**Kick-off: wrist-driven prosthetic hand and forearm**

The state rehabilitation service buys by yearly tender for people who have lost their fingers but keep part of the palm and a moving wrist. It wants a prosthetic left hand with a forearm support, worked only by the wearer's wrist. We plan 400 a year, each fitted to a cast.

**Reference wearer**
- The stump is 57 by 32 mm at the wrist and reaches 45 mm past the wrist axis.
- The wrist bends 40° forward and 15° back, with up to 5 N m. The grip must close within that.
- The wrist must stay free to tilt 30° toward the little finger and 20° toward the thumb, without working the grip.

**Use**
- Grasp a full half-litre bottle, 65 mm across, 0.5 kg.
- Pinch with at least 12 N.
- Work a touchscreen with index and middle finger.
- The wearer sets the wrist angle at which the grip begins, with the other hand.

**Strength**
- Proof pull of 112 N along the hand, on a 19 mm bar hooked in the fingers, with the wrist held.
- 30 N on one fingertip, backward or sideways.
- A 1 m drop.

**Size and mass**
- At most 350 g.
- Fingertips at most 165 mm ahead of the wrist axis, to match the other hand; forearm part at most 150 mm behind it, to leave the elbow free.
- Hand at most 100 mm wide, for a coat sleeve.

**Environment and standards**
- Daily wear, outdoors and wet, −20 to 50 °C.
- ISO 22523; skin contact to ISO 10993.

**Cost**
- Works cost under €900 a hand, and under €15,000 of tooling in all.

**Means**
We have milling, turning, sheet-metal work, welding, plastics and metal printing, and a paint shop. Regular suppliers do injection, rubber and vacuum moulding, casting, forging, springs, textiles, plating and anodising.

The designer's answer:

**What one wrist has to do**

The only drive is 5 N m over at most 40°. I plan the grip for 34° and keep the rest in reserve. Three needs pull against each other: a firm pinch, fingers that curl far enough to hook, and a wrist that tilts without working the grip.

**Main choices**

| Choice | Option | Result |
|---|---|---|
| Wrist to digits | Rods | A rod end 10 mm off the tilt axis moves 10 × 0.52 = 5 mm in 30° of tilt, about half the stroke. Rejected |
| | Cords | They can cross the tilt axis on its centre. Chosen |
| Gearing | Two falls of cord on every digit | 11 mm / (2 × 8.8 mm) = 36°; no finger hooks |
| | One fall on every digit | The tips move twice as far, so the pinch falls to about 8 N |
| | Two falls on thumb, index and middle; one on ring and little | Pinch and hook. Chosen |
| Hard shells | Injection moulding | Hand, arch, shell and segments each need a tool, and each hand differs. Over the tooling limit |
| | Sintered nylon | No tools. Chosen |

**Tilting without pulling the cords**

A nylon arch spans the wrist and carries the hand on two side pivots. The forearm shell turns on the arch's crown by an 18 mm spigot, 52° toward the little finger and 30° toward the thumb. The cords pass round a steel post beside the swivel axis, so that they cross it nearly on its centre, then leave by a notch in the crown.

The fingers' cords cross the wrist about 20 mm above its axis. Over 34° each is drawn 10 to 11 mm, and the thumb's 8 mm. Their combined pull is about 260 N; half of it on each 10 × 4 mm wrist bush gives 3.2 MPa.

**Two speeds of finger**

Ring and little finger wind one fall on an 8 mm radius and reach 79° and 72°. The other three wind two falls on 8.8 mm; index and middle meet the thumb at 33°.

Ring and little finger therefore reach the work first and would stall the wrist. Each of their cords turns round a sprung shoe in the shell's tail, for which the 150 mm limit leaves room. The shoe slides 3 mm, which gives 6 mm of cord, or 6/8 rad = 43° of knuckle, at 11 to 21 N. Then it seats, so a hooked load is held rigidly.

**Torque and force**

| Axis | Needed | Available |
|---|---|---|
| Wrist, 12 N pinch | (12 × 0.15 + 0.4)/0.62 + 0.5 = 4.0 N m | 5 N m |
| Thumb knuckle | 12 N × (64 + 0.8 × 30) mm = 1.06 N m, as the linked end joint moves too; 60 N of cord before friction | Knots hold 500 N |
| Ring and little knuckles, proof pull | 56 N × 26 mm = 1.5 N m, or 188 N of cord each | Knots hold 500 N, with the wrist held |
| Swivel | No drive | The wearer's wrist |

The wrist line assumes 62% efficiency, 0.4 N m for the return springs, 0.5 N m for the shoes' springs and 150 mm of tip closing per radian. These are estimates to be tested. All 5 N m on the thumb's cord alone gives 5/0.0139 = 360 N.

**Steel where the fingers hinge**

With 30 N pushing a fingertip back, 65 mm from its knuckle, the link that works the end joint also pulls with 230 N, 2.9 mm from the pivot. A stop pin 5.7 mm from the pivot takes (30 × 65 + 230 × 2.9)/5.7 = 460 N. It bears on two nylon cheeks, each 3.9 mm long: 460/(2 × 3.9 × 2) = 29 MPa.

The knuckle blocks and end hinges are stainless steel; segments and cores stay nylon, for the 350 g limit. The crossed link bends each end joint up to 70° for the knuckle's 90°. One knuckle block serves all five digits, which saves set-ups. A spring round the link opens the finger with 8 to 16 N.

**Pieces, materials and processes**

| Pieces | Material | Process, and what it asks |
|---|---|---|
| Hand, arch, forearm shell, segments, wheel | PA12 | Sintered and painted; 0.3 mm between moving faces, pivot bores finished, openings to clear powder |
| Cores, cap, shoes, key | PA12 | Sintered |
| Knuckle blocks, end hinges | Stainless 303 | Milled from flat bar, slit, reamed; one side outline |
| Links | Stainless 304 | Laser-cut, eyes reamed |
| Wrist sleeves and journals, nuts, cord adjusters | Stainless 303 | Turned; hexagons or slots milled |
| Springs, strap loops, bight tubes | Stainless 304 | Coiled or bent |
| Socket | LDPE | Drawn over the wearer's cast, trimmed |
| Fingertips, palm pad | Silicone | Compression-moulded; small tools |
| Swivel disc | Aluminium 6061-T6 | Laser-cut, countersunk, anodised |
| Thrust washers | Acetal | Laser-cut |
| Straps, keepers, cuffs, guard, padding, wrist pad | Fabric, leather, foam | Cut |

Bought parts are screws, hardened pins, polymer bushes, steel spacers, PTFE tube and braided cord.

**Five cords, set by one wheel**

Each digit has its own 0.9 mm polyethylene cord. In the hand it runs in a PTFE liner, inside a channel with two clean-out windows. All five end in a toothed wheel sunk in the shell. The key presses the wheel 1.8 mm, past teeth 1.4 mm high, and turns it; this sets where the grip begins. Hollow M5 screws trim the three doubled cords, and the shoes' rest screws trim the other two. There is no wiring.

**Room for the bottle**

The thumb's knuckle lies 54 mm below the wrist axis, and the open thumb slopes away from the palm. The open tips stand a little over 70 mm apart.

**Assembly and service**

1. Press in the bushes, thread the liners and fit the adjusters.
2. Build each digit on its pins, thread and knot its cord, then screw it into the hand.
3. Snap in the palm pad and join the arch at the wrist.
4. Trim the adjusters, then fit the socket with three screws.
5. Knot the cords in the wheel, close the shell with its cap, and fix the swivel.
6. Add straps, cuffs and padding.

The finger pins need fresh food-grade PTFE grease each year. The fingers' adjusters are reached only with the socket out.

**Check against the brief**

| Target | Verdict |
|---|---|
| 400 a year, fitted to a cast | Fit met: the socket is formed on the cast, here 57 × 32 mm inside at the wrist and 45 mm past its axis. The shells need no tools; machine hours for 8 hands a week are still to be worked out |
| Grip within 40°; 15° back | Met empty: 34° and 20°. A firm grip has 6°, or 2 mm of cord, left for stretch; to be measured |
| Tilt 30° and 20°, without working the grip | Range met: 52° and 30°. The cords should shift by less than 0.4 mm either way from straight; to be tested |
| 65 mm bottle, 0.5 kg | The opening is met; the hold is to be tested. The middle finger stays 1 to 3 mm off a round bottle until the cords stretch |
| 12 N pinch | To be tested; estimate 16 N |
| Touchscreen | To be tested; index and middle tips are carbon-filled, but nylon parts them from the skin. A conducting lead may have to be added |
| Grip start set by the wearer | Met, by key, in steps of 2.7 mm of cord, about 8° of wrist. Only earlier starts than the drawn one fit: a tooth later, 34 + 8 = 42° |
| 112 N proof pull | To be tested |
| 30 N on a fingertip | To be tested; the knuckle block may see about 220 MPa locally under a sideways push, close to yield, so it needs a stronger steel, such as 17-4 PH, first |
| 1 m drop | To be tested |
| 350 g | Estimate 285 g; to be weighed |
| 165 mm ahead, 150 mm behind, 100 mm wide | Met: 147, 136 and 88 mm, the last over the wrist's ear |
| Daily wear, wet, −20 to 50 °C; ISO 22523; ISO 10993 | To be tested, with the cords' wear on their posts |
| €900 and €15,000 | Not costed. Sintered shells, the shared knuckle block and small silicone moulds serve them; quotes for parts and moulds must precede release |

Two trade-offs I accept, then two points that stay open:

- The hand makes a pinch and a hook, but no fist.
- Nothing locks the grip. The proof pull would need about 7 N m from the wrist, so the wearer cannot hold it unaided.
- With 360 N in the thumb's cord, its nylon drum bears about 48 MPa, close to the material's strength. The groove needs a steel lining.
- The arch may reach 30 to 40 MPa locally if the stump pushes on one side only. Its band has to be thickened there. Both cases need a test.

design.py (build123d, millimetres) builds the pieces and their assembly, and ends with product, the parts list, where each made piece names the folder of its shop programs. Its other words: bodies: what moves as one, the first standing still; joins: how the copies of a body hold; joints: a tree, each at 0 in the pose drawn; after: joints that move first; holds_by: the pair that keeps a setting, or hand, or load; stops: copies that meet at the end of a range; loops: pins that close a linkage; couples: gears, screws, belts and cables; springs: their two ends; cables: drawn only; order: each copy with the way it comes from, and how far; show: about six seconds of the product at work; stands: false if it is held, hung or bolted down; beside: lies by the product; in_place: wound, tied or threaded where it sits; carries: the load of its use; yearly: how many are made in a year; spec: the ratings, loads, sizes and flows of such a product; tools: tool points with their payload. Part 1 of 3:

FILE: design.py
"""Wrist-driven prosthetic left hand: cords from a forearm shell shut five linked digits when the wrist bends."""

import functools
import math
from bisect import bisect
from itertools import accumulate

from build123d import *


# Hand, arch and forearm: X toward the fingertips, Y toward the little finger, Z out of the back.
# The hand's and the arch's origin is the middle of the wrist axis; the forearm's lies on the swivel axis.
# A digit's origin is its knuckle pin. Rows are (x, y0, y1, z0, z1, fullness, height of the widest line).

WRIST_HEIGHT = 112.1
DROOP, TURN_OUT = 11, 15
DEVIATION = 52

# Ranges
RADIAL_DEVIATION = 30
WRIST_BACK, WRIST_FORWARD = 20, 60
GRIP_STROKE = 34  # of the wrist, until the thumb meets the index and middle tips
KNUCKLE_TRAVEL, MIDDLE_TRAVEL = 90, 70
THUMB_TRAVEL, THUMB_END_TRAVEL = 50, 40

# Fits
PLAY = 0.3  # sintered faces that move
FIT = 0.15  # sintered pockets that hold
LEAD = 0.3
PIN_D, KNUCKLE_PIN_D = 2, 3
PIN_TIGHT, PIN_FREE, PIN_IN_NYLON, PIN_PASS = 2, 2.07, 1.95, 2.5  # a pin is held by its knurl, which stands 0.15 over its size
KNUCKLE_FREE, KNUCKLE_IN_NYLON = 3.07, 2.95
M3_CLEAR, M3_HEAD = 3.4, 6.72  # ISO 10642
FORMER_D, FORMER_PITCH, FORMER_HEAD, FORMER_CLEAR, FORMER_PILOT = 3, 1.34, 5.5, 3.2, 2.4  # thread-forming screws for plastics

# Digits
KNUCKLE_X, FINGER_PITCH, INDEX_Y = 70.5, 20.6, -34.4
KNUCKLE_Z = {"index": 7.5, "middle": 10, "ring": 8.5, "little": 5}
GAPS_Y = [INDEX_Y + (k + 0.5) * FINGER_PITCH for k in range(3)]
LITTLE_SETBACK = 2
THUMB_AT, THUMB_SPREAD, THUMB_ROLL, THUMB_YAW = (55, -28.5, -54), 35, 10, 5
LONG, SHORT = 34, 30  # knuckle pin to middle pin

# Knuckle block and distal hinge
STEEL_W, SLIT_W = 5.6, 2
NOSE_R, BLOCK_BACK, BLOCK_BACK_R, BLOCK_SLOPE = 7, 10, 3.6, 5
TANG_L, TANG_H, ROOT_R = 9, 6, 1.7
BLOCK_SLIT_END, BLOCK_SLIT_LEAN = -3.4, 30  # the slit's floor leaves the block solid under and behind the stop slot
BLOCK_SCREW_X, BLOCK_SCREW_D, BLOCK_SCREW_GRIP = -14, 2.5, 3
STOP_R, STOP_ANGLE, STOP_SLOT_W = 5.7, 220, 2.3
CRANK_R, CRANK_ANGLE = 4, 34
ROCKER_R, ROCKER_ANGLE = 5, -66
LINK_T, LINK_W, LINK_EYE_R = 1.52, 2, 2.1
LINK_SHOULDER, LINK_PILOT = 6.3, (2.4, 4)  # the spring's seat from the front eye; length and width of its pilot
TIP_BASE, TIP_TILT = (6.4, -1.4), 13
HINGE_HEEL = [(0.4, -7.4, 2), (-3.3, -1.5, 3), (-3.3, 2.8, 2.4), (0.4, 2.8, 1.5), (1.4, 4.2, 0.6)]
HINGE_SHOULDER = 5
STUB_L, STUB_H, STUB_PIN_X, STUB_ROOT_R = 11, 4, 7.5, 1.3
HINGE_SLIT_END, HINGE_SLIT_LEAN = 3.8, 7

# Proximal segments
BOSS_R, BOSS_FACE_R, HEEL_R, FORK_REACH = 9, 8.2, 9.6, 5.4
FORK_W = STEEL_W + 2 * PLAY
SEGMENT_HALF = {LONG: (7.3, 5.9, 7.3), SHORT: (7.2, 5.5, 6.7)}  # at knuckle, waist and fork
SCOOP_R, SCOOP_ANGLE = 24, 42
LINK_WAY_W = 2.6

# Cord drums, grooved into the knuckle bosses
PINCHING = ["index", "middle", "thumb"]  # their cords run round both cheeks, as a tackle
HOOKING = ["ring", "little"]  # one fall each, and a spring in it
TACKLE_R, HOOK_R, DRUM_Y, DRUM_SPAN = 8.8, 8, 5, (150, 307)
DRUM_R = dict.fromkeys(PINCHING, TACKLE_R) | dict.fromkeys(HOOKING, HOOK_R)
BIGHT_ANGLE, BIGHT_LEAD, BIGHT_D, BIGHT_WALL = 295, 3.6, 1.8, 0.3  # the tackle's half turn is a stainless tube
KNOT_D, KNOT_ANGLE, KNOT_R, KNOT_FLOOR = 3, 337, 7.6, 3.9

# Return spring, round the link: 8 N open and 16 N shut, which is 23 to 52 N mm at the knuckle
SPRING_WIRE, SPRING_D, SPRING_TURNS, SPRING_FITTED, SPRING_FREE = 0.7, 6, 10, 16.6, 22.5
SPRING_BORE, SPRING_DIP = SPRING_D + 0.5, 1.5  # the bore's floor falls away toward its mouth, where the link swings the coil down

# Fingertips: length, width, height
TIP_SIZE = {"long": (37, 14, 12.5), "medium": (32, 13.8, 12.5), "short": (27, 12, 11.5), "thumb": (32, 15.2, 12.5)}
TIP_LIP, TIP_END_WALL, TIP_CURL = 2.5, 5, 1.8
# The thumb's pad is flat and spans the gap between two fingers
THUMB_PAD = [(16, -8.4, 10.4, -6.3, 6.1, (2.2, 4.5), -1.5), (TIP_SIZE["thumb"][0], -8.5, 10.5, -5.9, 4.8, (2.1, 4), -1.6)]
THUMB_PAD_TWIST = -20  # it lies square to the two fingertips when they are bent alike
CORE_W, THUMB_CORE_W, CORE_H = 8.6, 11, 7.2

# Hand body
HAND_REAR = 6
HAND_ROWS = [(HAND_REAR, -39.5, 39.5, -23.6, 21.7, 2.6, 0), (13, -39.7, 39.5, -24, 21.7, 2.6, 0), (24, -41.7, 39.5, -23.2, 21.7, 2.7, 0.2),
             (37, -44.5, 39, -19.2, 21.8, 3, 1.3), (49, -46.5, 38.5, -13, 22.1, 3.5, 3), (60, -47.5, 38, -8.5, 22.5, 4.1, 5),
             (65, -46.3, 37.5, -6, 22.6, 4.5, 6.3), (68, -44.3, 36.5, -2, 22.3, 4.8, 8), (69.3, -42.5, 35, 2, 21.6, 4.8, 10)]
RIDGE_X, RIDGE_H, VALLEY_W, HAND_EDGE_R = (36, 68), 1.2, 9, 0.8
ROOM_ROWS = [(4, -31.2, 31.2, -21.4, 17.4, (2.6, 3.3), 0), (11.5, -31.7, 31.7, -21.6, 17.7, (2.7, 3.4), 0), (20, -38, 37, -21, 19.4, 2.65, 0),
             (28, -40.3, 37.2, -19.5, 19.5, 2.75, 0.4), (37, -42.3, 36.8, -16.1, 19.6, 2.95, 1.3), (49, -44.3, 36.3, -10.1, 20, 3.45, 3),
             (57.8, -45, 35.8, -6.7, 20.2, 3.9, 4.6)]
POST_W, POST_WALL, POST_WEB = 11, 2.6, 2  # a post round each tang, and a web from it up to the back
CRADLE_X, CRADLE_W = (31, 36), 20  # the rib in which the socket's nose seats
CRADLE_WING = (40, -9)  # in the palm it runs on over the pad's thin floor into the side wall: its reach and its top
HORN_ROOT = [((33, -23, -7), 0, 24, 19), ((36, -27.3, -30), 19, 17, 13)]  # centre, tilt, half length, half width
HORN_END, HORN_END_X, HORN_END_TILT = (10.2, 13), -7, 15  # half width and half height; along the thumb
HORN_WALL = 2.3
BEAD_H, COLLAR_Z, COLLAR_W, LIP_W = 0.6, -24.8, 2.6, 2  # the horn's two beads
BAY_W, BAY_TOP = 15.6, 10.3
SADDLE_W, SADDLE_L, SADDLE_LEAD = STEEL_W - 2 * PLAY, 5.5, 1  # in the thumb's bay, between the segment's cheeks
SCALLOP_R, SCALLOP_DEPTH = 40, 0.9  # the back's front edge draws in over each knuckle
SIDE_SLOT, SIDE_SLOT_W, SIDE_SLOT_EYE = (19, 51), 3.3, 5
PAD_AT, PAD_SIZE, PAD_SUNK, PAD_PROUD = (36, 13), (28, 34, 11), 1.7, 0.6
PAD_LIP, PAD_LIP_T = 0.7, 0.8

# Socket
SOCKET_ROWS = [(-3, -30.4, 30.4, -19.8, 16.6, 2.3, -1), (14, -29.9, 29.9, -18.5, 16.1, 2.3, -1), (47, -28.8, 28.8, -15.8, 15.1, 2.3, 0)]
SOCKET_WALL, SOCKET_DOME = 2, 19
RELIEF_Z, RELIEF_ANGLE = -3, 28  # the rim is cut back on the palm side, clear of the tendons of the bent wrist
BACK_RELIEF_Z, BACK_RELIEF_ANGLE = 1, 32  # and on the back as far as the hand's edge, so that it never shuts on the arch
GUARD_X, GUARD_T, GUARD_TONGUE = (-5.6, 8), 1, (24, 14)  # a soft flap covers the skin there; its tongue's width and front end
GUARD_ARCS, GUARD_END = ((11.5, -5.6, 17.5), (0, -47.6, 61)), 36  # round the socket's shoulder and under its back
SOCKET_SCREW_X, SOCKET_SCREW_Y, PALM_SCREW_X = 13, 19.5, 16  # on the socket; the two dorsal heads come out 44 apart
NUT_D, NUT_HEX, NUT_HEX_L, NUT_L, NUT_FLANGE_D, NUT_FLANGE_T, NUT_HOLE = 6, 5, 2.2, 4, 9, 0.7, 6.2
FLUTE_H, FLUTE_L, HEAD_SUNK = NUT_FLANGE_T, 28, 0.4  # each flange lies under the socket's inner face; no head's edge stands proud

# Wrist
EYE_IN, EYE_OUT, EYE_R = 31, 35, 8
THRUST_T, END_PLAY, EAR_PLAY = 0.5, 0.1, 0.2
EAR_IN, EAR_OUT, EAR_R = EYE_OUT + THRUST_T + EAR_PLAY, 40.6, 8.5
BUSH_BORE, BUSH_D, BUSH_L = 10, 12, 4  # ISO 3547 sizes; the wearer's full 5 N m presses each with 3.2 MPa
EAR_FLOOR, EAR_RECESS_D, EAR_TONGUE = EAR_IN + BUSH_L, 13.6, (16.5, 2)
JOURNAL_D, JOURNAL_L, JOURNAL_FLANGE_D = BUSH_BORE - 0.06, EAR_FLOOR + END_PLAY - EYE_OUT, 13
JOURNAL_BORE, JOURNAL_CUP_D, JOURNAL_FLOOR = 4.2, 8, 2.2  # the screw's head lies in its cup
PIVOT_D, SLEEVE_D, SLEEVE_HEX, SLEEVE_HEAD_T = 6, 6.06, 10, 1.2
SLEEVE_L = EYE_OUT - EYE_IN - SLEEVE_HEAD_T - 0.2  # short of the journal, so that the screw clamps the eye between the two
WRIST_LUG_R, WRIST_LUG_ANGLE, WRIST_LUG_SPAN, WRIST_LUG_ROOT = 11.5, 54, 12, 64

# Arch: y and z of the band's middle, its lean, front and rear edge, thickness
ARCH_ROWS = [(33, -2, 90, 3, -6.5, 2.8), (32.8, 4, 85, 4, -12, 4.2), (31.6, 10, 66, 0.3, -15, 6.2), (27.5, 15.5, 40, -3.3, -16.8, 9.4),
             (18.6, 19.5, 13, -4, -22, 9), (9, 20.6, 3, -4, -30, 7.5), (0, 20.9, 0, -4, -31, 6.9)]
SWIVEL_X, CROWN_R, CROWN_FRONT, CROWN_LOW, CROWN_TOP = -18, 17.5, 14.7, 17, 24.5
CROWN_EDGE_R = 1.4  # toward the skin
SPIGOT_D, SPIGOT_END, SEAT_R = 18, 19.4, 14
KEEL_R, KEEL_SPAN, KEEL_LOW = (14.8, 30.8), (168, 198), 18.4  # the swivel's stop
DISC_D, DISC_T, DISC_SCREW_AT, DISC_SCREW_L = 24, 3.04, (5.7, 88), 14  # its second screw passes through the spigot's post
WRIST_PAD_T = 2
SEAT_Z = CROWN_TOP + THRUST_T + END_PLAY

# Forearm shell: x, half width, rim height, crown height
SHELL_LINES = [(-118.1, 1.5, 22.1, 22.7), (-117.5, 5, 22, 23.5), (-115.5, 9.5, 21.7, 24.5), (-110.5, 16, 20.9, 25.9), (-101, 23, 19.5, 27.9), (-89.5, 27, 18.7, 30.1),
               (-75, 28.7, 18.5, 32.4), (-56, 27.8, 19.3, 34), (-42, 25.7, 20.3, 34.2), (-24, 22.8, 22.6, 34.1), (-10, 20.2, 25.4, 33.6),
               (0, 17.4, 26.8, 32.7), (8, 13, 27.6, 31.5), (12.5, 7.8, 28.1, 30.3), (14.2, 4, 28.4, 29.5), (14.7, 1.3, 28.5, 29)]
SHELL_RIM, SHELL_WALL = 2, 2.2
RIM_BEAD = 1.1  # the height of the bead round its edge
SHELL_HOLLOW_X, SHELL_RIB, SHELL_RIB_Y = (-109, -31), 1.5, 5
ARCH_SWEEP = [(19, SEAT_Z + 0.2), (28, 22), (36, 13)]  # the hollow in which the arch swings
UNDER_R, UNDER_Z = 110, 18
LUG_Y, LUG_T, LUG_POST, LUG_LOW, LUG_TOP, STRAP_SLOT_H = 22.5, 4, 3.6, 10.6, {"front": 22, "rear": 19.2}, 2.4
STRAP_SLOT_R = 1.2  # where a lug's bar meets its posts

# Tensioner
WHEEL_X, RECESS_D, RECESS_FLOOR, NOTCH_R = -53, 22.6, 30.7, 2
WHEEL_D, WHEEL_STEP, WHEEL_BORE, WHEEL_TOP, WHEEL_TURNED = 15.6, 0.9, 8, 33.6, 20
KEY_SLOT_W, KEY_SLOT_H = 2.6, 1.5
TEETH, TOOTH_H, TOOTH_BASE, TOOTH_LAND, TOOTH_IN_R, TOOTH_ROOT = 24, 1.4, 1.8, 0.5, 10, 29.3
FLANGE_R, FLANGE_T, SPOOL_R, SPOOL_W, WHEEL_PUSH = 13.2, 1.2, 9.5, 3, 1.8
SPOOL_Z = TOOTH_ROOT - TOOTH_H - FLANGE_T - SPOOL_W / 2
WHEEL_LOW, CHAMBER_R = SPOOL_Z - SPOOL_W / 2 - FLANGE_T, FLANGE_R + PLAY
TIE_R, TIE_ANGLE, TIE_PITCH = 6.6, 90, 42  # a pocket for each cord's knot
CAP_FLOOR, CAP_LOW, CAP_SEAT, CAP_R = WHEEL_LOW - WHEEL_PUSH, 19.3, 21.7, 14.8
CAP_SCREWS, CAP_SCREW_L, CAP_LOBE_D = [(18, 0), (-18, -3.4), (-35, 0)], 8, 7.6  # from the wheel
COVER_X, COVER_W = (-41, -2), 36  # the cap's tail, on which the shoes slide
POST_TOP = WHEEL_TOP - 0.8
COIL_WIRE, COIL_D, COIL_FITTED, COIL_FREE, COIL_TURNS = 0.8, 10, 7.3, 11, 3
KEY_W, KEY_H, KEY_T = 19, 17, 3

# Series springs. The ring and the little finger's cord each turn round a thimble on a sprung shoe in the shell's tail.
# When its finger meets the work, the shoe gives 6 mm of cord (43 degrees of the knuckle) at 11 to 21 N, while the other digits close; then it seats.
SHOE_SIDE, SHOE_AT, SHOE_TOE = {"ring": -1, "little": 1}, (-86, 11), 4.5
SHOE_X, SHOE_W, SHOE_H, SHOE_SOLE, SHOE_BACK_W, SHOE_PLAY = (-6.3, 5.2), 10.6, 5.6, 3.1, 6.2, 0.2
SHOE_TRAVEL, SHOE_TRIM = 3, 1.3  # the screw on which it rests trims its cord by 2.6 mm each way
THIMBLE = (5.3, 8, 4)  # bore, outside, length
SERIES_WIRE, SERIES_D, SERIES_TURNS, SERIES_FITTED, SERIES_FREE = 1, 6, 10, 17, 20
TRIM_SCREW_L, TRIM_SCREW_TILT, TRIM_SCREW_Z, TRIM_THREAD, TRIM_KEY_WAY_D = 10, 10, 2.1, 7, 4.5

# Cuffs. Each strap runs round circles (y, z, radius of its inner face); the empty rear cuff sags to one side.
STRAP_W, STRAP_T, CUFF_T, PADDING_T = 20, 1, 2, 3
CUFF_X, CUFF_W = {"front": -42, "rear": -88}, {"front": 36, "rear": 44}
UNDER_SHELL = (0, UNDER_Z - UNDER_R, UNDER_R)
CUFF_CIRCLES = {"front": [(-26, 4.6, 10), (16, -7.4, 24), (-3, 35, 70), (-27, -15, 15)],
                "rear": [(-22, 7.7, 8), (20, 1, 15), (34, -17, 22), (12, 27, 70), (-7, -19, 22)]}
SEAM_W, SEAM_DEPTH, SEAM_IN, HEM_SEAMS = 0.4, 0.28, 3, (7, 9.5)
STRAP_END = 270  # the angle under the arm at which the tail ends, after 50 mm or more of hooks
KEEPER_L, KEEPER_W, KEEPER_AT = 34, 8, {"front": (1, 20), "rear": (2, 45)}  # which circle, and the angle on it
PADDING_X, PADDING_R, PADDING_SHOULDER, PADDING_END = (-106, -27), 26, 2.6, 35  # it curls down under the strap lugs
LOOP_WIRE, LOOP_PITCH, LOOP_L, LOOP_R, LOOP_GAP, LOOP_DOWN = 2.5, 8, 25, 2.5, 0.6, 9

# Cords
CORD_D, CORD_HOLE = 0.9, 1.3
LINER_D, LINER_BORE, CHANNEL_D, CONDUIT_D, WINDOW_D, TUNNEL_D = 1.8, 1.2, 2.1, 4.8, 2.8, 3.4
MOUTHS = {"index": (HAND_REAR, -10, 19.2), "middle": (HAND_REAR, -6, 19.2), "ring": (HAND_REAR, -2, 19.4), "little": (HAND_REAR, 2, 19.4),
          "thumb": (HAND_REAR, -23, 16.1)}
MOUTH_L, MOUTH_D = 2.4, 2.6
# No liner bends tighter than R24: 4 MPa under the cord in the pinch
CORD_WAYS = {"index": [(13, -12.7, 18.8), (31.5, -25.4, 17.9), (39.9, -32, 16.2)], "middle": [(17.3, -5.3, 19.3), (33.1, -6, 19.3), (44.3, -7.4, 16.6)],
             "ring": [(17.6, 0.8, 19.4), (33.7, 2.2, 19.2), (44.6, 2.1, 16.4)], "little": [(15.9, 6.9, 19.4), (29.4, 13.6, 18.6), (40.4, 18.5, 15)],
             "thumb": [(11.7, -27.8, 14.4), (24.9, -38.8, 1.6), (31.6, -39.4, -12.5), (36.1, -38.4, -23.3)]}
# Where a cord leaves its drum, as an angle and a y of the digit: toward the wrist, and toward its adjuster
HAULING = {"index": (232, -DRUM_Y), "middle": (232, DRUM_Y), "ring": (232, -DRUM_Y), "little": (232, -DRUM_Y), "thumb": (268, DRUM_Y)}
STANDING = {"index": (270, 6), "middle": (270, -6), "thumb": (240, -6.4)}
ADJUSTER_D, ADJUSTER_PITCH, ADJUSTER_L, ADJUSTER_EDGE, ADJUSTER_AT = 5, 0.8, 7, 0.5, 13  # it trims its cord by 3 mm each way
ADJUSTER_CUP, ADJUSTER_SLOT = (2.8, 5), (0.8, 1.2)  # across, deep
ADJUSTER_THREAD, ADJUSTER_BOSS_D = (-3, 10), 9.6  # it holds the adjuster's whole length at every setting
PINCH_SLACK = 1.3  # set alike at all three adjusters
# The cords cross the swivel on its axis: round a steel post in the spigot, then round one in the arch
FAN_POST, GATE_POST = (3.2, 6, 4), (2.7, 5, 3)  # bore, outside, length
FAN_LOW, FAN_TOP, FAN_ANGLE, FAN_W = 22.2, 26.4, 17, 2.8
GATE_ANGLE, GATE_POST_AT, GATE_W, GATE_ROLL = -37, (11.7, 3.6), 3, 13
GATE_Y = {"index": -8.4, "middle": -7.5, "ring": -7.2, "little": -7.2, "thumb": -11}  # where each cord rolls off the gate's floor
TUNNEL_ANGLE = 13
TUNNEL_WAY = [(-3.8, 0.5, 25.3), (-10, -1.2, 27.8), (-27, -5.2, 27.6), (WHEEL_X + 5, -SPOOL_R - 0.4, SPOOL_Z)]
BYPASS_D, BYPASS_WAY = 2.4, [(-4.6, 0.1, 25.8), (-11, 2.4, 27.7), (-30, 9.5, 27.2), (-47, 15.8, 25.7), (-55, 16.9, 25.3), (-67, 16.6, SPOOL_Z)]  # to a shoe

LOW = (Align.CENTER, Align.CENTER, Align.MIN)
HIGH = (Align.CENTER, Align.CENTER, Align.MAX)


def polar(r, angle):
    return r * math.cos(math.radians(angle)), r * math.sin(math.radians(angle))


def side_at(point, y=0.0):
    """A place in a digit's side view."""
    return Pos(point[0], y, point[1])


STOP, CRANK, ROCKER = polar(STOP_R, STOP_ANGLE), polar(CRANK_R, CRANK_ANGLE), polar(ROCKER_R, ROCKER_ANGLE)
BIGHT = side_at(polar(TACKLE_R, BIGHT_ANGLE)) * Rot(0, 270 - BIGHT_ANGLE, 0) * Pos(BIGHT_LEAD, 0, 0)  # X runs off the drums into the segment
TIP = side_at(TIP_BASE) * Rot(0, TIP_TILT, 0)
HAND = Pos(0, 0, WRIST_HEIGHT) * Rot(90, 0, 180 + DROOP) * Rot(0, -TURN_OUT, 0)
FOREARM = HAND * Pos(SWIVEL_X, 0, 0) * Rot(0, 0, -DEVIATION)
KNUCKLES = {name: Pos(KNUCKLE_X - LITTLE_SETBACK * (name == "little"), INDEX_Y + k * FINGER_PITCH, z) for k, (name, z) in enumerate(KNUCKLE_Z.items())}
KNUCKLES["thumb"] = Pos(THUMB_AT) * Rot(0, 0, THUMB_YAW) * Rot(180 + THUMB_ROLL, -THUMB_SPREAD, 0)
HORN_MOUTH = KNUCKLES["thumb"] * Pos(HORN_END_X, 0, 0) * Rot(0, HORN_END_TILT, 0)
DIGITS = list(KNUCKLES)
LENGTH = {name: SHORT if name == "little" else LONG for name in DIGITS}
RELIEFS = [Pos(SOCKET_ROWS[0][0], 0, z) * Rot(0, lean - 90, 0)  # Z points away from the socket
           for z, lean in ((RELIEF_Z, -RELIEF_ANGLE), (BACK_RELIEF_Z, BACK_RELIEF_ANGLE))]
UPSIDE_DOWN = Rot(180, 0, 0)
FAN_POST_AT = polar(FAN_POST[1] / math.sqrt(2), 225 + FAN_ANGLE)
DISC_SCREWS = [polar(*DISC_SCREW_AT), FAN_POST_AT]
GATE_SEAT = Pos(SWIVEL_X, 0, CROWN_TOP - END_PLAY - GATE_POST[2]) * Rot(0, 0, GATE_ANGLE) * Pos(*GATE_POST_AT)
CORD_EXIT = {name: Vector(SWIVEL_X + GATE_ROLL, y, FAN_LOW + CORD_D / 2) for name, y in GATE_Y.items()}
SHOES = {name: Pos(SHOE_AT[0], side * SHOE_AT[1], CAP_FLOOR + SHOE_PLAY) * Rot(0, 0, side * SHOE_TOE) for name, side in SHOE_SIDE.items()}
THIMBLE_R = (THIMBLE[1] + CORD_D) / 2
SERIES_SEAT = Pos(SHOE_X[1], 0, SERIES_D / 2) * Rot(0, 90, 0)  # on a shoe; Z runs along its spring
TRIM_TIP = Pos(SHOE_X[0] - 0.2, 0, TRIM_SCREW_Z) * Rot(0, -90 - TRIM_SCREW_TILT, 0)  # on a shoe; Z runs back along its screw
WRIST_SIDES = [Rot(90, 0, 0), Rot(-90, 0, 0)]  # Z points outward along the wrist axis


# Sculpted bodies

def section(x, y0, y1, z0, z1, n, mid, relief=None, bead=0.0):
    """The outline across X at x. n: 2 an ellipse, 6 nearly square; (above, below) if they differ. relief(x, y) raises its top.
    bead: the height of a round bead under its widest line."""
    y, half, edges = (y0 + y1) / 2, (y1 - y0) / 2, []
    for high, power in zip((z1 - mid, z0 + bead - mid), n if isinstance(n, tuple) else (n, n)):
        turns = [k * math.pi / 400 for k in range(401)]
        rise = [abs(math.sin(t)) ** (2 / power) if 0 < k < 400 else 0 for k, t in enumerate(turns)]
        fine = [Vector(x, y + half * math.copysign(abs(math.cos(t)) ** (2 / power), math.cos(t)), mid + high * r) for t, r in zip(turns, rise)]
        run = [0, *accumulate((b - a).length for a, b in zip(fine, fine[1:]))]
        raised = relief and high > 0
        count = 42 if raised else 14
        spots = [(bisect(run, s := run[-1] * k / count) - 1, s) for k in range(1, count)]
        points = [fine[0], *(fine[i] + (fine[i + 1] - fine[i]) * ((s - run[i]) / (run[i + 1] - run[i])) for i, s in spots), fine[-1]]
        if raised:
            points = [p + Vector(0, 0, relief(x, p.Y) * ((p.Z - mid) / high) ** 2) for p in points]
        step = min(run[-1] / count, 2 * abs(points[1].Z - mid))
        ways = [Vector(0, 0, math.copysign(step, way * high)) for way in (1, -1)]
        edges.append(Edge.make_spline(points, ways, parameters=list(range(count + 1)), scale=False))
    if bead:
        sides = [Edge.make_three_point_arc((x, edge, mid), (x, edge + out * bead / 3, mid - bead / 2), (x, edge, mid - bead)) for edge, out in ((y0, -1), (y1, 1))]
        edges = [edges[0], sides[0], Pos(0, 0, -bead) * edges[1], sides[1]]
    return Wire(edges)


def rounded(row, depth, how):
    """Rows that close an end over depth: a "dome", a "barrel" about Y, or "flat" with an edge of that radius."""
    x, y0, y1, z0, z1, n, mid = row
    y, out = (y0 + y1) / 2, []
    for f in (0.12, 0.2, 0.3, 0.4, 0.5, 0.6, 0.7, 0.8, 0.87, 0.93, 0.97, 0.99, 1):
        fy, fz = {"dome": (f, f), "barrel": (1, f), "flat": (1, 1)}[how]
        edge = abs(depth) * (1 - f) * (how == "flat")
        out.append((x + depth * (1 - math.sqrt(1 - f * f)), y + (y0 - y) * fy + edge, y + (y1 - y) * fy - edge,
                    mid + (z0 - mid) * fz + edge, mid + (z1 - mid) * fz - edge, n, mid))
    return out


def even(rows, count):
    """Rows at even steps, on curves that pass through the given ones and never overshoot them."""
    flat = [(*r[:5], *(r[5] if isinstance(r[5], tuple) else (r[5], r[5])), r[6]) for r in rows]
    steps = [math.hypot(b[0] - a[0], max(abs(v - u) for u, v in zip(a[1:5], b[1:5]))) for a, b in zip(flat, flat[1:])]
    rates = [[(v - u) / h for u, v in zip(a, b)] for a, b, h in zip(flat, flat[1:], steps)]
    slopes = [rates[0], *([2 * p * q / (p + q) if p * q > 0 else 0 for p, q in zip(a, b)] for a, b in zip(rates, rates[1:])), rates[-1]]
    out = []
    for i in range(count):
        s, k = i * sum(steps) / (count - 1), 0
        while k < len(steps) - 1 and s > steps[k]:
            s, k = s - steps[k], k + 1
        t, h = s / steps[k], steps[k]
        r = [(1 + 2 * t) * (1 - t) ** 2 * a + t * (1 - t) ** 2 * h * p + t * t * (3 - 2 * t) * b + t * t * (t - 1) * h * q
             for a, b, p, q in zip(flat[k], flat[k + 1], slopes[k], slopes[k + 1])]
        out.append((*r[:5], (r[5], r[6]), r[7]))
    return out


def body(rows, start=None, end=None, count=22, relief=None, bead=0.0, twist=lambda x: 0):
    """A smooth solid along X. start, end: (depth, kind) rounds that end; None cuts it square. twist(x) turns each section about X."""
    first = rounded(rows[0], *start) if start else rows[:1]
    last = rounded(rows[-1], -end[0], end[1])[::-1] if end else rows[-1:]
    return Solid.make_loft([Rot(twist(r[0]), 0, 0) * section(*r, relief, bead) for r in even([*first, *rows[1:-1], *last], count)])


def grown(rows, by):
    return [(x, y0 - by, y1 + by, z0 - by, z1 + by, n, mid) for x, y0, y1, z0, z1, n, mid in rows]


# Shared sketches and tools

def sector(r0, r1, start, end):
    """Part of a ring, between two angles."""
    with BuildSketch() as sketch:
        with BuildLine():
            for r in (r0, r1):
                CenterArc((0, 0), r, start, end - start)
            for angle in (start, end):
                Line(polar(r0, angle), polar(r1, angle))
        make_face()
    return sketch.sketch


def outline(corners):
    """A polygon through corners (x, y, radius)."""
    with BuildSketch() as sketch:
        with BuildLine():
            Polyline([c[:2] for c in corners], close=True)
        make_face()
        for x, y, r in corners:
            if r:
                fillet(sketch.vertices().sort_by_distance((x, y, 0))[0], r)
    return sketch.sketch


def turned(profile):
    """A solid about Z from corners (r, z) or (r, z, radius)."""
    face = outline([(*c, 0)[:3] for c in profile])
    with BuildPart() as part:
        with BuildSketch(Plane.XZ):
            add(face)
        revolve(axis=Axis.Z)
    return part.part


def ring(bore, outside, height):
    with BuildPart() as part:
        with BuildSketch():
            Circle(outside / 2)
            Circle(bore / 2, mode=Mode.SUBTRACT)
        extrude(amount=height)
    return part.part


def pipe(path, d):
    return Solid.sweep(Face(Wire.make_circle(d / 2, Plane(path @ 0, z_dir=path % 0))), Wire([path]))


# Digits

def block_outline():
    top = polar(NOSE_R, 90 - BLOCK_SLOPE)
    peak = top[1] + (top[0] + BLOCK_BACK) * math.tan(math.radians(BLOCK_SLOPE))
    tail, deck = -BLOCK_BACK - TANG_L, TANG_H - NOSE_R
    corners = [(-BLOCK_BACK, peak, BLOCK_BACK_R), (-BLOCK_BACK, deck, ROOT_R), (tail, deck, 1), (tail, -NOSE_R, 1)]
    with BuildSketch() as sketch:
        with BuildLine():
            Polyline(top, *[c[:2] for c in corners], (0, -NOSE_R))
            ThreePointArc((0, -NOSE_R), (NOSE_R, 0), top)
        make_face()
        for x, y, r in corners:
            fillet(sketch.vertices().sort_by_distance((x, y, 0))[0], r)
    return sketch.sketch


def stop_slot():
    """The stop pin meets its ends with the finger open and shut."""
    short = math.degrees((STOP_SLOT_W - PIN_D) / 2 / STOP_R)
    with BuildSketch() as sketch:
        with BuildLine(mode=Mode.PRIVATE):
            arc = CenterArc((0, 0), STOP_R, STOP_ANGLE - KNUCKLE_TRAVEL + short, KNUCKLE_TRAVEL - 2 * short)
        SlotArc(arc, STOP_SLOT_W)
    return sketch.sketch


def make_knuckle_block():
    side, slot = block_outline(), stop_slot()
    with BuildPart() as part:
        with BuildSketch(Plane.XZ):
            add(side)
            add(slot, mode=Mode.SUBTRACT)
            Circle(KNUCKLE_FREE / 2, mode=Mode.SUBTRACT)
            with Locations(CRANK):
                Circle(PIN_TIGHT / 2, mode=Mode.SUBTRACT)
        extrude(amount=STEEL_W / 2, both=True)
        with Locations(Rot(0, -BLOCK_SLIT_LEAN, 0) * Pos(BLOCK_SLIT_END, 0, 0)):
            Box(30, SLIT_W, 30, align=(Align.MIN, Align.CENTER, Align.CENTER), mode=Mode.SUBTRACT)
        with Locations((BLOCK_SCREW_X, 0, 0)):
            Hole(BLOCK_SCREW_D / 2)
    return part.part


def on_stub(x, z):
    """From the fingertip's frame to the distal hinge's side view."""
    point = (TIP * Pos(x, 0, z)).position
    return point.X, point.Z


def hinge_outline():
    half = STUB_H / 2
    front = [(0, HINGE_SHOULDER, 0.6), (0, half, STUB_ROOT_R), (STUB_L, half, 1), (STUB_L, -half, 1), (0, -half, STUB_ROOT_R), (0, -HINGE_SHOULDER, 1)]
    return outline([*((*on_stub(x, z), r) for x, z, r in front), *HINGE_HEEL])


def make_distal_hinge():
    side = hinge_outline()
    with BuildPart() as part:
        with BuildSketch(Plane.XZ):
            add(side)
            Circle(PIN_FREE / 2, mode=Mode.SUBTRACT)
            with Locations(ROCKER, on_stub(STUB_PIN_X, 0)):
                Circle(PIN_TIGHT / 2, mode=Mode.SUBTRACT)
        extrude(amount=STEEL_W / 2, both=True)
        with Locations(Rot(0, -HINGE_SLIT_LEAN, 0) * Pos(HINGE_SLIT_END, 0, 0)):
            Box(20, SLIT_W, 30, align=(Align.MAX, Align.CENTER, Align.CENTER), mode=Mode.SUBTRACT)
    return part.part


def link_span(length):
    """The link's length between its pins, and its slope, with the finger open."""
    dx, dz = length + ROCKER[0] - CRANK[0], ROCKER[1] - CRANK[1]
    return math.hypot(dx, dz), math.degrees(math.atan2(-dz, dx))


def along_link(length):
    """X runs from the link's rear pin to its front pin, with the finger open."""
    return side_at(CRANK) * Rot(0, link_span(length)[1], 0)


def spring_seat(length):
    """The floor of the spring's bore; Z points to the link's shoulder."""
    return along_link(length) * Pos(link_span(length)[0] - LINK_SHOULDER - SPRING_FITTED, 0, 0) * Rot(0, 90, 0)


def spring_bore():
    """It widens from the spring's seat to its mouth, all on the palm's side, which is +X."""
    depth = SPRING_FITTED + 1
    dip = depth * math.tan(math.radians(SPRING_DIP))
    with BuildPart() as part:
        with BuildSketch():
            Circle(SPRING_BORE / 2)
        with BuildSketch(Plane((dip / 2, 0, depth))):
            Circle((SPRING_BORE + dip) / 2)
        loft()
    return part.part


def link_outline(length):
    span = link_span(length)[0]
    seat, (pilot_l, pilot_w) = span - LINK_SHOULDER, LINK_PILOT
    edge = [(0, LINK_W / 2, 0), (seat - pilot_l - 2, LINK_W / 2, 2), (seat - pilot_l, pilot_w / 2, 1), (seat, pilot_w / 2, 0.2), (seat, SPRING_D / 2, 0.1),
            (seat + 1.3, SPRING_D / 2, 0.6), (seat + 3, LINK_EYE_R - 0.5, 1), (span, LINK_EYE_R - 0.5, 0)]
    shank = outline([*((x, -y, r) for x, y, r in edge), *edge[::-1]])
    with BuildSketch() as sketch:
        add(shank)
        with Locations((0, 0), (span, 0)):
            Circle(LINK_EYE_R)
        fillet([v for v in sketch.vertices() if math.isclose(abs(v.Y), LINK_W / 2) and v.X < LINK_EYE_R], 1.5)
    return sketch.sketch


def make_link(length=LONG):
    face = link_outline(length)
    with BuildPart() as part:
        extrude(face, LINK_T)
        with Locations((0, 0), (link_span(length)[0], 0)):
            Hole(PIN_FREE / 2)
    return part.part


def make_short_link():
    return make_link(SHORT)


def segment_blank(length):
    """A proximal segment, all but its cord's way."""
    knuckle, waist, fork = SEGMENT_HALF[length]
    middle = 0.58 * length
    lines = [(-BOSS_R, knuckle - 0.2, -HEEL_R, BOSS_R, (5, 8), 0), (7.5, knuckle - 0.3, -8.4, 7.9, (4, 8), 0), (middle, waist, -6.1, 6, (3.4, 2.6), 0),
             (length - 6, fork - 0.5, -6.9, 5.2, 3.2, 0), (length - 2, fork - 0.1, -5.6, 4.9, 3.8, 0.2), (length + 1, fork, -3.4, 4.6, 3.8, 0.5),
             (length + 3.4, fork - 0.5, -1.8, 3.9, 3.8, 1), (length + 4.8, fork - 1.5, -0.4, 2.9, 3.8, 1.2), (length + FORK_REACH, fork - 2.8, 0.8, 1.8, 3.8, 1.3)]
    skin = body([(x, -half, half, *rest) for x, half, *rest in lines], start=(BOSS_R, "barrel"), count=34)
    window, spring_room = NOSE_R + 0.5, spring_bore()
    with BuildPart() as boss:
        Cylinder(BOSS_FACE_R, 2 * knuckle, rotation=(90, 0, 30))
        fillet(boss.edges().filter_by(GeomType.CIRCLE), 0.5)
    with BuildPart() as part:
        add(skin)
        with Locations([Pos(middle, 0, 0) * Rot(angle, 0, 0) * Pos(0, waist + SCOOP_R, 0) for angle in (SCOOP_ANGLE, 180 - SCOOP_ANGLE)]):
            Cylinder(SCOOP_R, 20, mode=Mode.SUBTRACT)  # the scoops along both shoulders
        add(boss.part)
        with BuildSketch(Plane.XZ):  # the two forks
            with Locations((window, 0)):
                Rectangle(20, 24, align=(Align.MAX, Align.CENTER))
            with Locations((length, 0)):
                Polygon((-3.7, 8), (-3.7, 1.2), (-8.5, -4), (-8.5, -10), (8, -10), (8, 8), align=None)
        extrude(amount=FORK_W / 2, both=True, mode=Mode.SUBTRACT)
        with BuildSketch():  # their lead-ins
            for x, way in ((-BOSS_R, 90), (length + FORK_REACH, -90)):
                with Locations(Location((x, 0), way + 180)):
                    Trapezoid(FORK_W + 2.8, 2, 45)
        extrude(amount=BOSS_R, both=True, mode=Mode.SUBTRACT)
        with BuildSketch(Plane.XZ):  # the link's way
            Polygon((window - 1, 5), (window - 1, -1), (length - 11, -4.9), (length - 11, -9), (length - 3, -9), (length - 3, -0.8), align=None)
        extrude(amount=LINK_WAY_W / 2, both=True, mode=Mode.SUBTRACT)
        with Locations(spring_seat(length)):
            add(spring_room, mode=Mode.SUBTRACT)
        with Locations(side_at(CRANK) * Rot(90, 0, 0)):  # the link's rear pin is pressed in through one cheek
            Cylinder(PIN_PASS / 2, knuckle + 1, align=LOW, mode=Mode.SUBTRACT)
        with BuildSketch(Plane.XZ):
            Circle(KNUCKLE_IN_NYLON / 2)
            with Locations(STOP, (length, 0)):
                Circle(PIN_IN_NYLON / 2)
        extrude(amount=knuckle + 1, both=True, mode=Mode.SUBTRACT)
    return part.part


def make_bight_tube():
    """The half turn that takes a pinching digit's cord from one cheek to the other."""
    with BuildPart() as part:
        with BuildSketch(Plane.YZ):
            with Locations((-DRUM_Y, 0)):
                Circle(BIGHT_D / 2)
                Circle(BIGHT_D / 2 - BIGHT_WALL, mode=Mode.SUBTRACT)
        revolve(axis=Axis.Z, revolution_arc=180)
    return part.part


def make_segment():
    """Index, middle finger and thumb. The bight's tube is laid in the open half of a ring channel, and turned into the closed half."""
    blank, groove = segment_blank(LONG), sector(TACKLE_R - CORD_D / 2, HEEL_R + 2, 175, BIGHT_ANGLE + 9)
    opening = sector(DRUM_Y - 3, DRUM_Y + CHANNEL_D / 2 + 0.05, 90, 270)
    with BuildPart() as bight:
        Torus(DRUM_Y, CHANNEL_D / 2, rotation=(0, 0, 180))
        extrude(opening, 4, dir=(0, 0, -1))
    with BuildPart() as part:
        add(blank)
        for y in (-DRUM_Y, DRUM_Y):
            extrude(Plane.XZ.offset(y) * groove, CORD_HOLE / 2, both=True, mode=Mode.SUBTRACT)
        with Locations(BIGHT):
            add(bight.part, mode=Mode.SUBTRACT)
    return part.part


def make_ring_segment(length=LONG):
    """One fall on a drum in one cheek, outside the stop pin, and a pocket for its knot."""
    floor, blank = HOOK_R - CORD_D / 2, segment_blank(length)
    groove, eye = sector(floor, HEEL_R + 2, *DRUM_SPAN), sector(floor, floor + CORD_HOLE, DRUM_SPAN[1], KNOT_ANGLE)
    with BuildPart() as part:
        add(blank)
        for way in (groove, eye):
            extrude(Plane.XZ.offset(DRUM_Y) * way, CORD_HOLE / 2, both=True, mode=Mode.SUBTRACT)
        with Locations(side_at(polar(KNOT_R, KNOT_ANGLE), -KNOT_FLOOR) * Rot(90, 0, 0)):
            Cylinder(KNOT_D / 2, 5, align=LOW, mode=Mode.SUBTRACT)
    return part.part


def make_short_segment():
    return make_ring_segment(SHORT)


def make_return_spring():
    return ring(SPRING_D - 2 * SPRING_WIRE, SPRING_D, SPRING_FITTED)


def core_body(size):
    length, w, h = TIP_SIZE[size][0] - TIP_END_WALL, (THUMB_CORE_W if size == "thumb" else CORE_W) / 2, CORE_H / 2
    return body([(TIP_LIP, -w, w, -h, h, 4.5, 0), (STUB_L + 1, -w, w, -h, h, 4.5, 0), (length, 0.8 - w, w - 0.8, 0.4 - h, h - 1.4, 2.4, -0.5)],
                end=(3.5, "dome"), count=18)


def make_core(size="medium"):
    skin = core_body(size)
    with BuildPart() as part:
        add(skin)
        Box(2 * (STUB_L + PLAY), STEEL_W + FIT, STUB_H + FIT, mode=Mode.SUBTRACT)
        with Locations(Pos(STUB_PIN_X, 0, 0) * Rot(90, 0, 45)):
            Hole((PIN_D + PLAY) / 2)
    return part.part


def make_long_core():
    return make_core("long")


def make_short_core():
    return make_core("short")


def make_thumb_core():
    return make_core("thumb")


def tip_body(size):
    length, w, h = TIP_SIZE[size][0], TIP_SIZE[size][1] / 2, TIP_SIZE[size][2] / 2
    root = [(0.1, -4.1, 4.1, -4.2, 4.2, 4, 0), (1.1, 1.4 - w, w - 1.4, 1.1 - h, h - 1.1, 3, 0), (2.8, 0.5 - w, w - 0.5, 0.3 - h, h - 0.3, 2.6, 0),
            (5.5, 0.1 - w, w - 0.1, -h, h, 2.5, 0)]
    pad = [(0.45 * length, 0.35 - w, w - 0.35, 0.4 - h, h + 0.1, 2.4, 0), (length, -w, w, 0.7 - h - TIP_CURL / 2, h - 0.5 - TIP_CURL / 2, 2.2, -TIP_CURL)]
    if size == "thumb":
        return body(root + THUMB_PAD, end=(7.5, "dome"), count=32, twist=lambda x: THUMB_PAD_TWIST * math.sin(math.pi / 2 * min(x / THUMB_PAD[0][0], 1)) ** 2)
    return body(root + pad, end=(7.5, "dome"), count=32)


def tip_mouth():
    """The opening in the lip that snaps behind the core. It lies on the stub's sides, which joins a conductive tip to the steel, and flares over its roots."""
    half = STUB_H / 2 + 0.1
    with BuildPart() as part:
        with BuildSketch(Plane.XZ):
            Polygon((-1, -half - 0.9), (0.2, -half - 0.9), (1.1, -half), (TIP_LIP + 1, -half), (TIP_LIP + 1, half), (1.1, half), (0.2, half + 0.9), (-1, half + 0.9), align=None)
        extrude(amount=STEEL_W / 2, both=True)
    return part.part


def make_fingertip(size="medium"):
    skin, room, mouth = tip_body(size), core_body(size), tip_mouth()
    with BuildPart() as part:
        add(skin)
        add(room, mode=Mode.SUBTRACT)
        add(mouth, mode=Mode.SUBTRACT)
    return part.part


def make_long_fingertip():
    return make_fingertip("long")


def make_short_fingertip():
    return make_fingertip("short")


def make_thumb_tip():
    return make_fingertip("thumb")


# Hand

def knuckle_ridges(x, y):
    """The back swells over each knuckle, and leaves a valley between two."""
    t = min(max((x - RIDGE_X[0]) / (RIDGE_X[1] - RIDGE_X[0]), 0), 1)
    return RIDGE_H * t * t * (3 - 2 * t) * (1 - sum(math.exp(-(2 * (y - gap) / VALLEY_W) ** 2) for gap in GAPS_Y))


@functools.cache
def hand_skin(by=0.0):
    return body(grown(HAND_ROWS, by), count=30, relief=knuckle_ridges)


@functools.cache
def socket_skin(by=0.0):
    return body(grown(SOCKET_ROWS, by), end=(SOCKET_DOME, "dome"))


def flute(by=0.0):
    """The hollow that a strip on the cast forms for a nut's flange. It runs out at the rim, so the cast draws. Z = 0 is the socket's outside there."""
    with BuildPart() as part:
        with BuildSketch(Plane.XY.offset(by - SOCKET_WALL)):
            with Locations((-FLUTE_L / 2, 0)):
                SlotCenterToCenter(FLUTE_L, NUT_FLANGE_D + 0.4 + 0.8 * by)
        extrude(amount=-5, taper=-45)
    return part.part


def socket_cast(past=1.0):
    """The corrected cast of the stump, with its three strips: the socket's inside, drawn on past its rim."""
    rim, waist, end = grown(SOCKET_ROWS, -SOCKET_WALL)
    beyond = tuple(a + (a - b) * past / (waist[0] - rim[0]) for a, b in zip(rim, waist))
    stump, strip, seats = body([beyond, waist, (end[0] - SOCKET_WALL, *end[1:])], end=(SOCKET_DOME - SOCKET_WALL, "dome")), flute(), socket_seats()
    with BuildPart() as part:
        with Locations([seat for seat, _ in seats]):
            add(strip)
        split(bisect_by=Plane.YZ.offset(beyond[0]))
        add(stump)
    return part.part


def pierce(solid, origin, way):
    """Where a ray from inside leaves a solid, and the normal there."""
    hits = [hit for face in solid.faces() for hit in face.find_intersection_points(Axis(origin, way))]
    return max(hits, key=lambda hit: hit[0].dot(Vector(way)))


@functools.cache
def socket_seats():
    """For the two dorsal screws and the palm screw: the place on the socket, Z outward, and the height of the head above it."""
    seats = []
    for x, y, up in ((SOCKET_SCREW_X, -SOCKET_SCREW_Y, 1), (SOCKET_SCREW_X, SOCKET_SCREW_Y, 1), (PALM_SCREW_X, 0, -1)):
        point, normal = pierce(socket_skin(), (x, y, 0), (0, 0, up))
        seat = Plane(point + normal * FLUTE_H, Vector(1, 0, 0) - normal * normal.X, normal)
        seats.append((seat.location, round((pierce(hand_skin(), point, normal)[0] - seat.origin).length - HEAD_SUNK, 1)))
    return seats

def make_socket():
    skin, bump, cast, seats = socket_skin(), flute(SOCKET_WALL), socket_cast(), [seat for seat, _ in socket_seats()]
    with BuildPart() as part:
        with Locations(seats):
            add(bump)
        split(bisect_by=Plane.YZ.offset(SOCKET_ROWS[0][0]))
        add(skin)
        add(cast, mode=Mode.SUBTRACT)
        with Locations(seats):
            Cylinder(NUT_HOLE / 2, 4 * SOCKET_WALL, mode=Mode.SUBTRACT)
        with Locations(RELIEFS):
            Box(60, 70, 20, align=LOW, mode=Mode.SUBTRACT)
    return part.part


def guard_circles():
    right, back = GUARD_ARCS
    left = (-right[0], *right[1:])
    return [on_circle(left, 180 - GUARD_END, 0, -2), left, back, right, on_circle(right, GUARD_END, 0, 2)]


def make_wrist_guard():
    """Sewn into the socket by its ends and its tongue. X = 0 is its middle."""
    (rear, front), (width, tip) = GUARD_X, GUARD_TONGUE
    blank = band(guard_circles(), GUARD_T, tip - rear)
    with BuildPart() as part:
        add(blank)
        with Locations([(front - (rear + tip) / 2, side * width, 0) for side in (-1, 1)]):  # clear of the sleeve nuts
            Box(tip, width, 40, align=(Align.MIN, Align.CENTER, Align.CENTER), mode=Mode.SUBTRACT)
    return part.part


def pad_prism(by=0.0):
    with BuildPart() as part:
        with BuildSketch(Plane.XY.offset(-3)):
            with Locations(PAD_AT):
                RectangleRounded(PAD_SIZE[0] + 2 * by, PAD_SIZE[1] + 2 * by, PAD_SIZE[2] + by)
        extrude(amount=-24)
    return part.part


def pad_room(by=0.0):
    """The pad's recess, undercut all round for its lip."""
    lip, prism, ledge, floor = pad_prism(PAD_LIP + by), pad_prism(by), hand_skin(PAD_LIP_T - PAD_SUNK), hand_skin(-PAD_SUNK)
    with BuildPart() as part:
        add(lip)
        add(ledge, mode=Mode.INTERSECT)
        add(prism)
        add(floor, mode=Mode.SUBTRACT)
    return part.part


def make_palm_pad():
    room, face = pad_room(), hand_skin(PAD_PROUD)
    with BuildPart() as part:
        add(room)
        add(face, mode=Mode.INTERSECT)
    return part.part


def off_drum(name, angle, y):
    """Where a cord leaves a digit's drum: Z along the cord, X toward the knuckle pin."""
    return KNUCKLES[name] * side_at(polar(DRUM_R[name], angle), y) * Rot(0, 180 - angle, 0)


def free_run(name):
    """From the drum to the end of the liner, which lies wholly in the bay's back wall."""
    angle = math.radians(HAULING[name][0])
    return (BLOCK_BACK + 1.6 + DRUM_R[name] * math.cos(angle)) / -math.sin(angle)


def mouth(name):
    """A channel's flared mouth in the hand's rear edge; Z points into the hand."""
    return Plane(MOUTHS[name], z_dir=Vector(CORD_WAYS[name][0]) - Vector(MOUTHS[name]))


def cord_way(name):
    """A cord's lined channel, from the throat of its mouth to its digit's bay."""
    start, end = mouth(name).offset(MOUTH_L), Plane(off_drum(name, *HAULING[name])).offset(free_run(name))
    return Edge.make_spline([start.origin, *map(Vector, CORD_WAYS[name]), end.origin], [start.z_dir, -end.z_dir])


def cord_ratio(name):
    """Degrees of the knuckle for one of the wrist: the cord that the stroke draws over the wrist, wound off the drum by one fall or two."""
    spans = [((Rot(0, angle, 0) * Pos(MOUTHS[name])).position - CORD_EXIT[name]).length for angle in (0, GRIP_STROKE)]
    return round((spans[1] - spans[0] - PINCH_SLACK * (name in PINCHING)) / math.radians(GRIP_STROKE) / DRUM_R[name] / (2 if name in PINCHING else 1), 2)


def adjuster_place(name):
    return off_drum(name, *STANDING[name]) * Pos(0, 0, ADJUSTER_AT)


def adjuster_thread(name):
    """Where the tap enters and leaves."""
    return [(adjuster_place(name) * Pos(0, 0, z)).position for z in ADJUSTER_THREAD]


def block_screw_seat(name):
    """The fingers' screws go in from the palm, the thumb's from the back of its horn."""
    if name == "thumb":
        return KNUCKLES[name] * Pos(BLOCK_SCREW_X, 0, TANG_H - NOSE_R + BLOCK_SCREW_GRIP)
    return KNUCKLES[name] * Pos(BLOCK_SCREW_X, 0, -NOSE_R - BLOCK_SCREW_GRIP) * Rot(180, 0, 0)


def horn_sections(rows, by=0.0):
    return [Pos(at) * Rot(180 + 0.4 * tilt, tilt - 90, 0) * section(0, -w - by, w + by, -h - by, h + by, 2.4, 0) for at, tilt, h, w in rows]


def horn_end(by=0.0):
    w, h = (half + by for half in HORN_END)
    return HORN_MOUTH * section(by / 2, -w, w, -h, h, 5, 0)


def horn():
    """The thumb's mount, swelling out of the palm, with a bead round its root and one round its end."""
    skin, proud = (Solid.make_loft([*horn_sections(HORN_ROOT, by), horn_end(by)]) for by in (0, BEAD_H))
    with BuildPart() as part:
        with Locations(Pos(*HORN_ROOT[1][0][:2], COLLAR_Z) * Rot(0, -8, 0)):
            Box(70, 60, COLLAR_W)
        add(proud, mode=Mode.INTERSECT)
        add(skin)
        extrude(Face(horn_end(BEAD_H)), LIP_W, dir=-Plane(HORN_MOUTH).x_dir)
    return part.part


def saddle_outline():
    """The thumb's screw draws its block's round back into this seat, which takes a push on the thumb's pad."""
    back, crest = -BLOCK_BACK, block_outline().bounding_box().max.Y
    front, foot, top = back + SADDLE_L, crest - BLOCK_BACK_R - 1, BAY_TOP + 1
    return outline([(back - 1, foot, 0), (back, foot, 0), (back, crest, BLOCK_BACK_R), (front - SADDLE_LEAD, crest, 0),
                    (front, crest + SADDLE_LEAD, 0), (front, top, 0), (back - 1, top, 0)])


def knuckle_bay(name):
    """The room for a digit's boss and the pocket for its tang, which the screw draws against one wall. The block's back seats on the bay's."""
    y0, y1 = -BAY_W / 2, 20 if name == "little" else BAY_W / 2
    low, high = -NOSE_R - PLAY * (name == "thumb"), TANG_H - NOSE_R + PLAY * (name != "thumb")
    back, tail, floor = -BLOCK_BACK, -BLOCK_BACK - TANG_L - PLAY, -15 if name == "thumb" else -22
    bay, saddle = outline([(back, floor, 0), (6, floor, 0), (6, BAY_TOP, 0), (back, BAY_TOP, 2)]), saddle_outline()
    with BuildPart() as part:
        extrude(Plane.XZ.offset(-y0) * bay, y1 - y0, dir=(0, 1, 0))
        with BuildSketch(Plane.XZ):
            Polygon((tail, low), (back - 0.6, low), (back + 1, low - 1), (back + 1, high + 2.5), (back - 1.5, high), (tail, high), align=None)
        extrude(amount=(STEEL_W + FIT) / 2, both=True)
        if name == "thumb":
            extrude(Plane.XZ * saddle, SADDLE_W / 2, both=True, mode=Mode.SUBTRACT)
    return KNUCKLES[name] * part.part


def hand_room():
    """The hollow of hand and horn, less what stands in it: the tangs' posts, the cords' conduits, the adjusters' bosses,
    and the rib that takes the stump's push off the socket's screws."""
    hollow, socket = body(ROOM_ROWS, end=(3, "flat"), count=30), socket_skin(END_PLAY)
    horn_hollow = Solid.make_loft([*horn_sections(HORN_ROOT, -HORN_WALL), horn_end(-HORN_WALL)])
    conduits, tail = [pipe(cord_way(name), CONDUIT_D) for name in DIGITS], -BLOCK_BACK - TANG_L - 1.5
    with BuildPart() as rib:
        with Locations((sum(CRADLE_X) / 2, 0, 0)):
            Box(CRADLE_X[1] - CRADLE_X[0], CRADLE_W, 50)
        with Locations((CRADLE_X[0], 0, CRADLE_WING[1])):
            Box(CRADLE_X[1] - CRADLE_X[0], CRADLE_WING[0], 16, align=(Align.MIN, Align.MIN, Align.MAX))
        add(socket, mode=Mode.SUBTRACT)
    with BuildPart() as part:
        add(horn_hollow)
        with Locations(KNUCKLES["thumb"] * Pos(tail, 0, -NOSE_R - POST_WALL)):  # the horn's end is solid from the tang back
            Box(20, 40, 30, align=(Align.MIN, Align.CENTER, Align.MIN), mode=Mode.SUBTRACT)
        with Locations(KNUCKLES["thumb"] * Pos(-BLOCK_BACK - POST_WALL, 0, 0)):
            Box(20, 40, 50, align=(Align.MIN, Align.CENTER, Align.CENTER), mode=Mode.SUBTRACT)
        add(hollow)
        for conduit in conduits:
            add(conduit, mode=Mode.SUBTRACT)
        with Locations((KNUCKLE_X + tail + 1, GAPS_Y[0], 0)):  # under the fingers' two adjusters
            Box(12, FINGER_PITCH, 20, align=(Align.MIN, Align.CENTER, Align.MAX), mode=Mode.SUBTRACT)
        with Locations([KNUCKLES[name] * Pos(tail, 0, TANG_H - NOSE_R + POST_WALL) for name in KNUCKLE_Z]):
            Box(12, POST_W, 26, align=(Align.MIN, Align.CENTER, Align.MAX), mode=Mode.SUBTRACT)
            Box(12, POST_WEB, 18, align=(Align.MIN, Align.CENTER, Align.MIN), mode=Mode.SUBTRACT)
        with Locations(KNUCKLES["little"] * Pos(-BLOCK_BACK - POST_WALL, 0, 0)):  # its bay is set back
            Box(6, BAY_W + 2 * POST_WALL, 40, align=(Align.MIN, Align.CENTER, Align.CENTER), mode=Mode.SUBTRACT)
        with Locations([adjuster_place(name) * Pos(0, 0, ADJUSTER_THREAD[1] + 12 * (name == "thumb")) for name in PINCHING]):  # the thumb's reaches the horn's back
            Cylinder(ADJUSTER_BOSS_D / 2, 24, align=HIGH, mode=Mode.SUBTRACT)
        add(rib.part, mode=Mode.SUBTRACT)
    return part.part
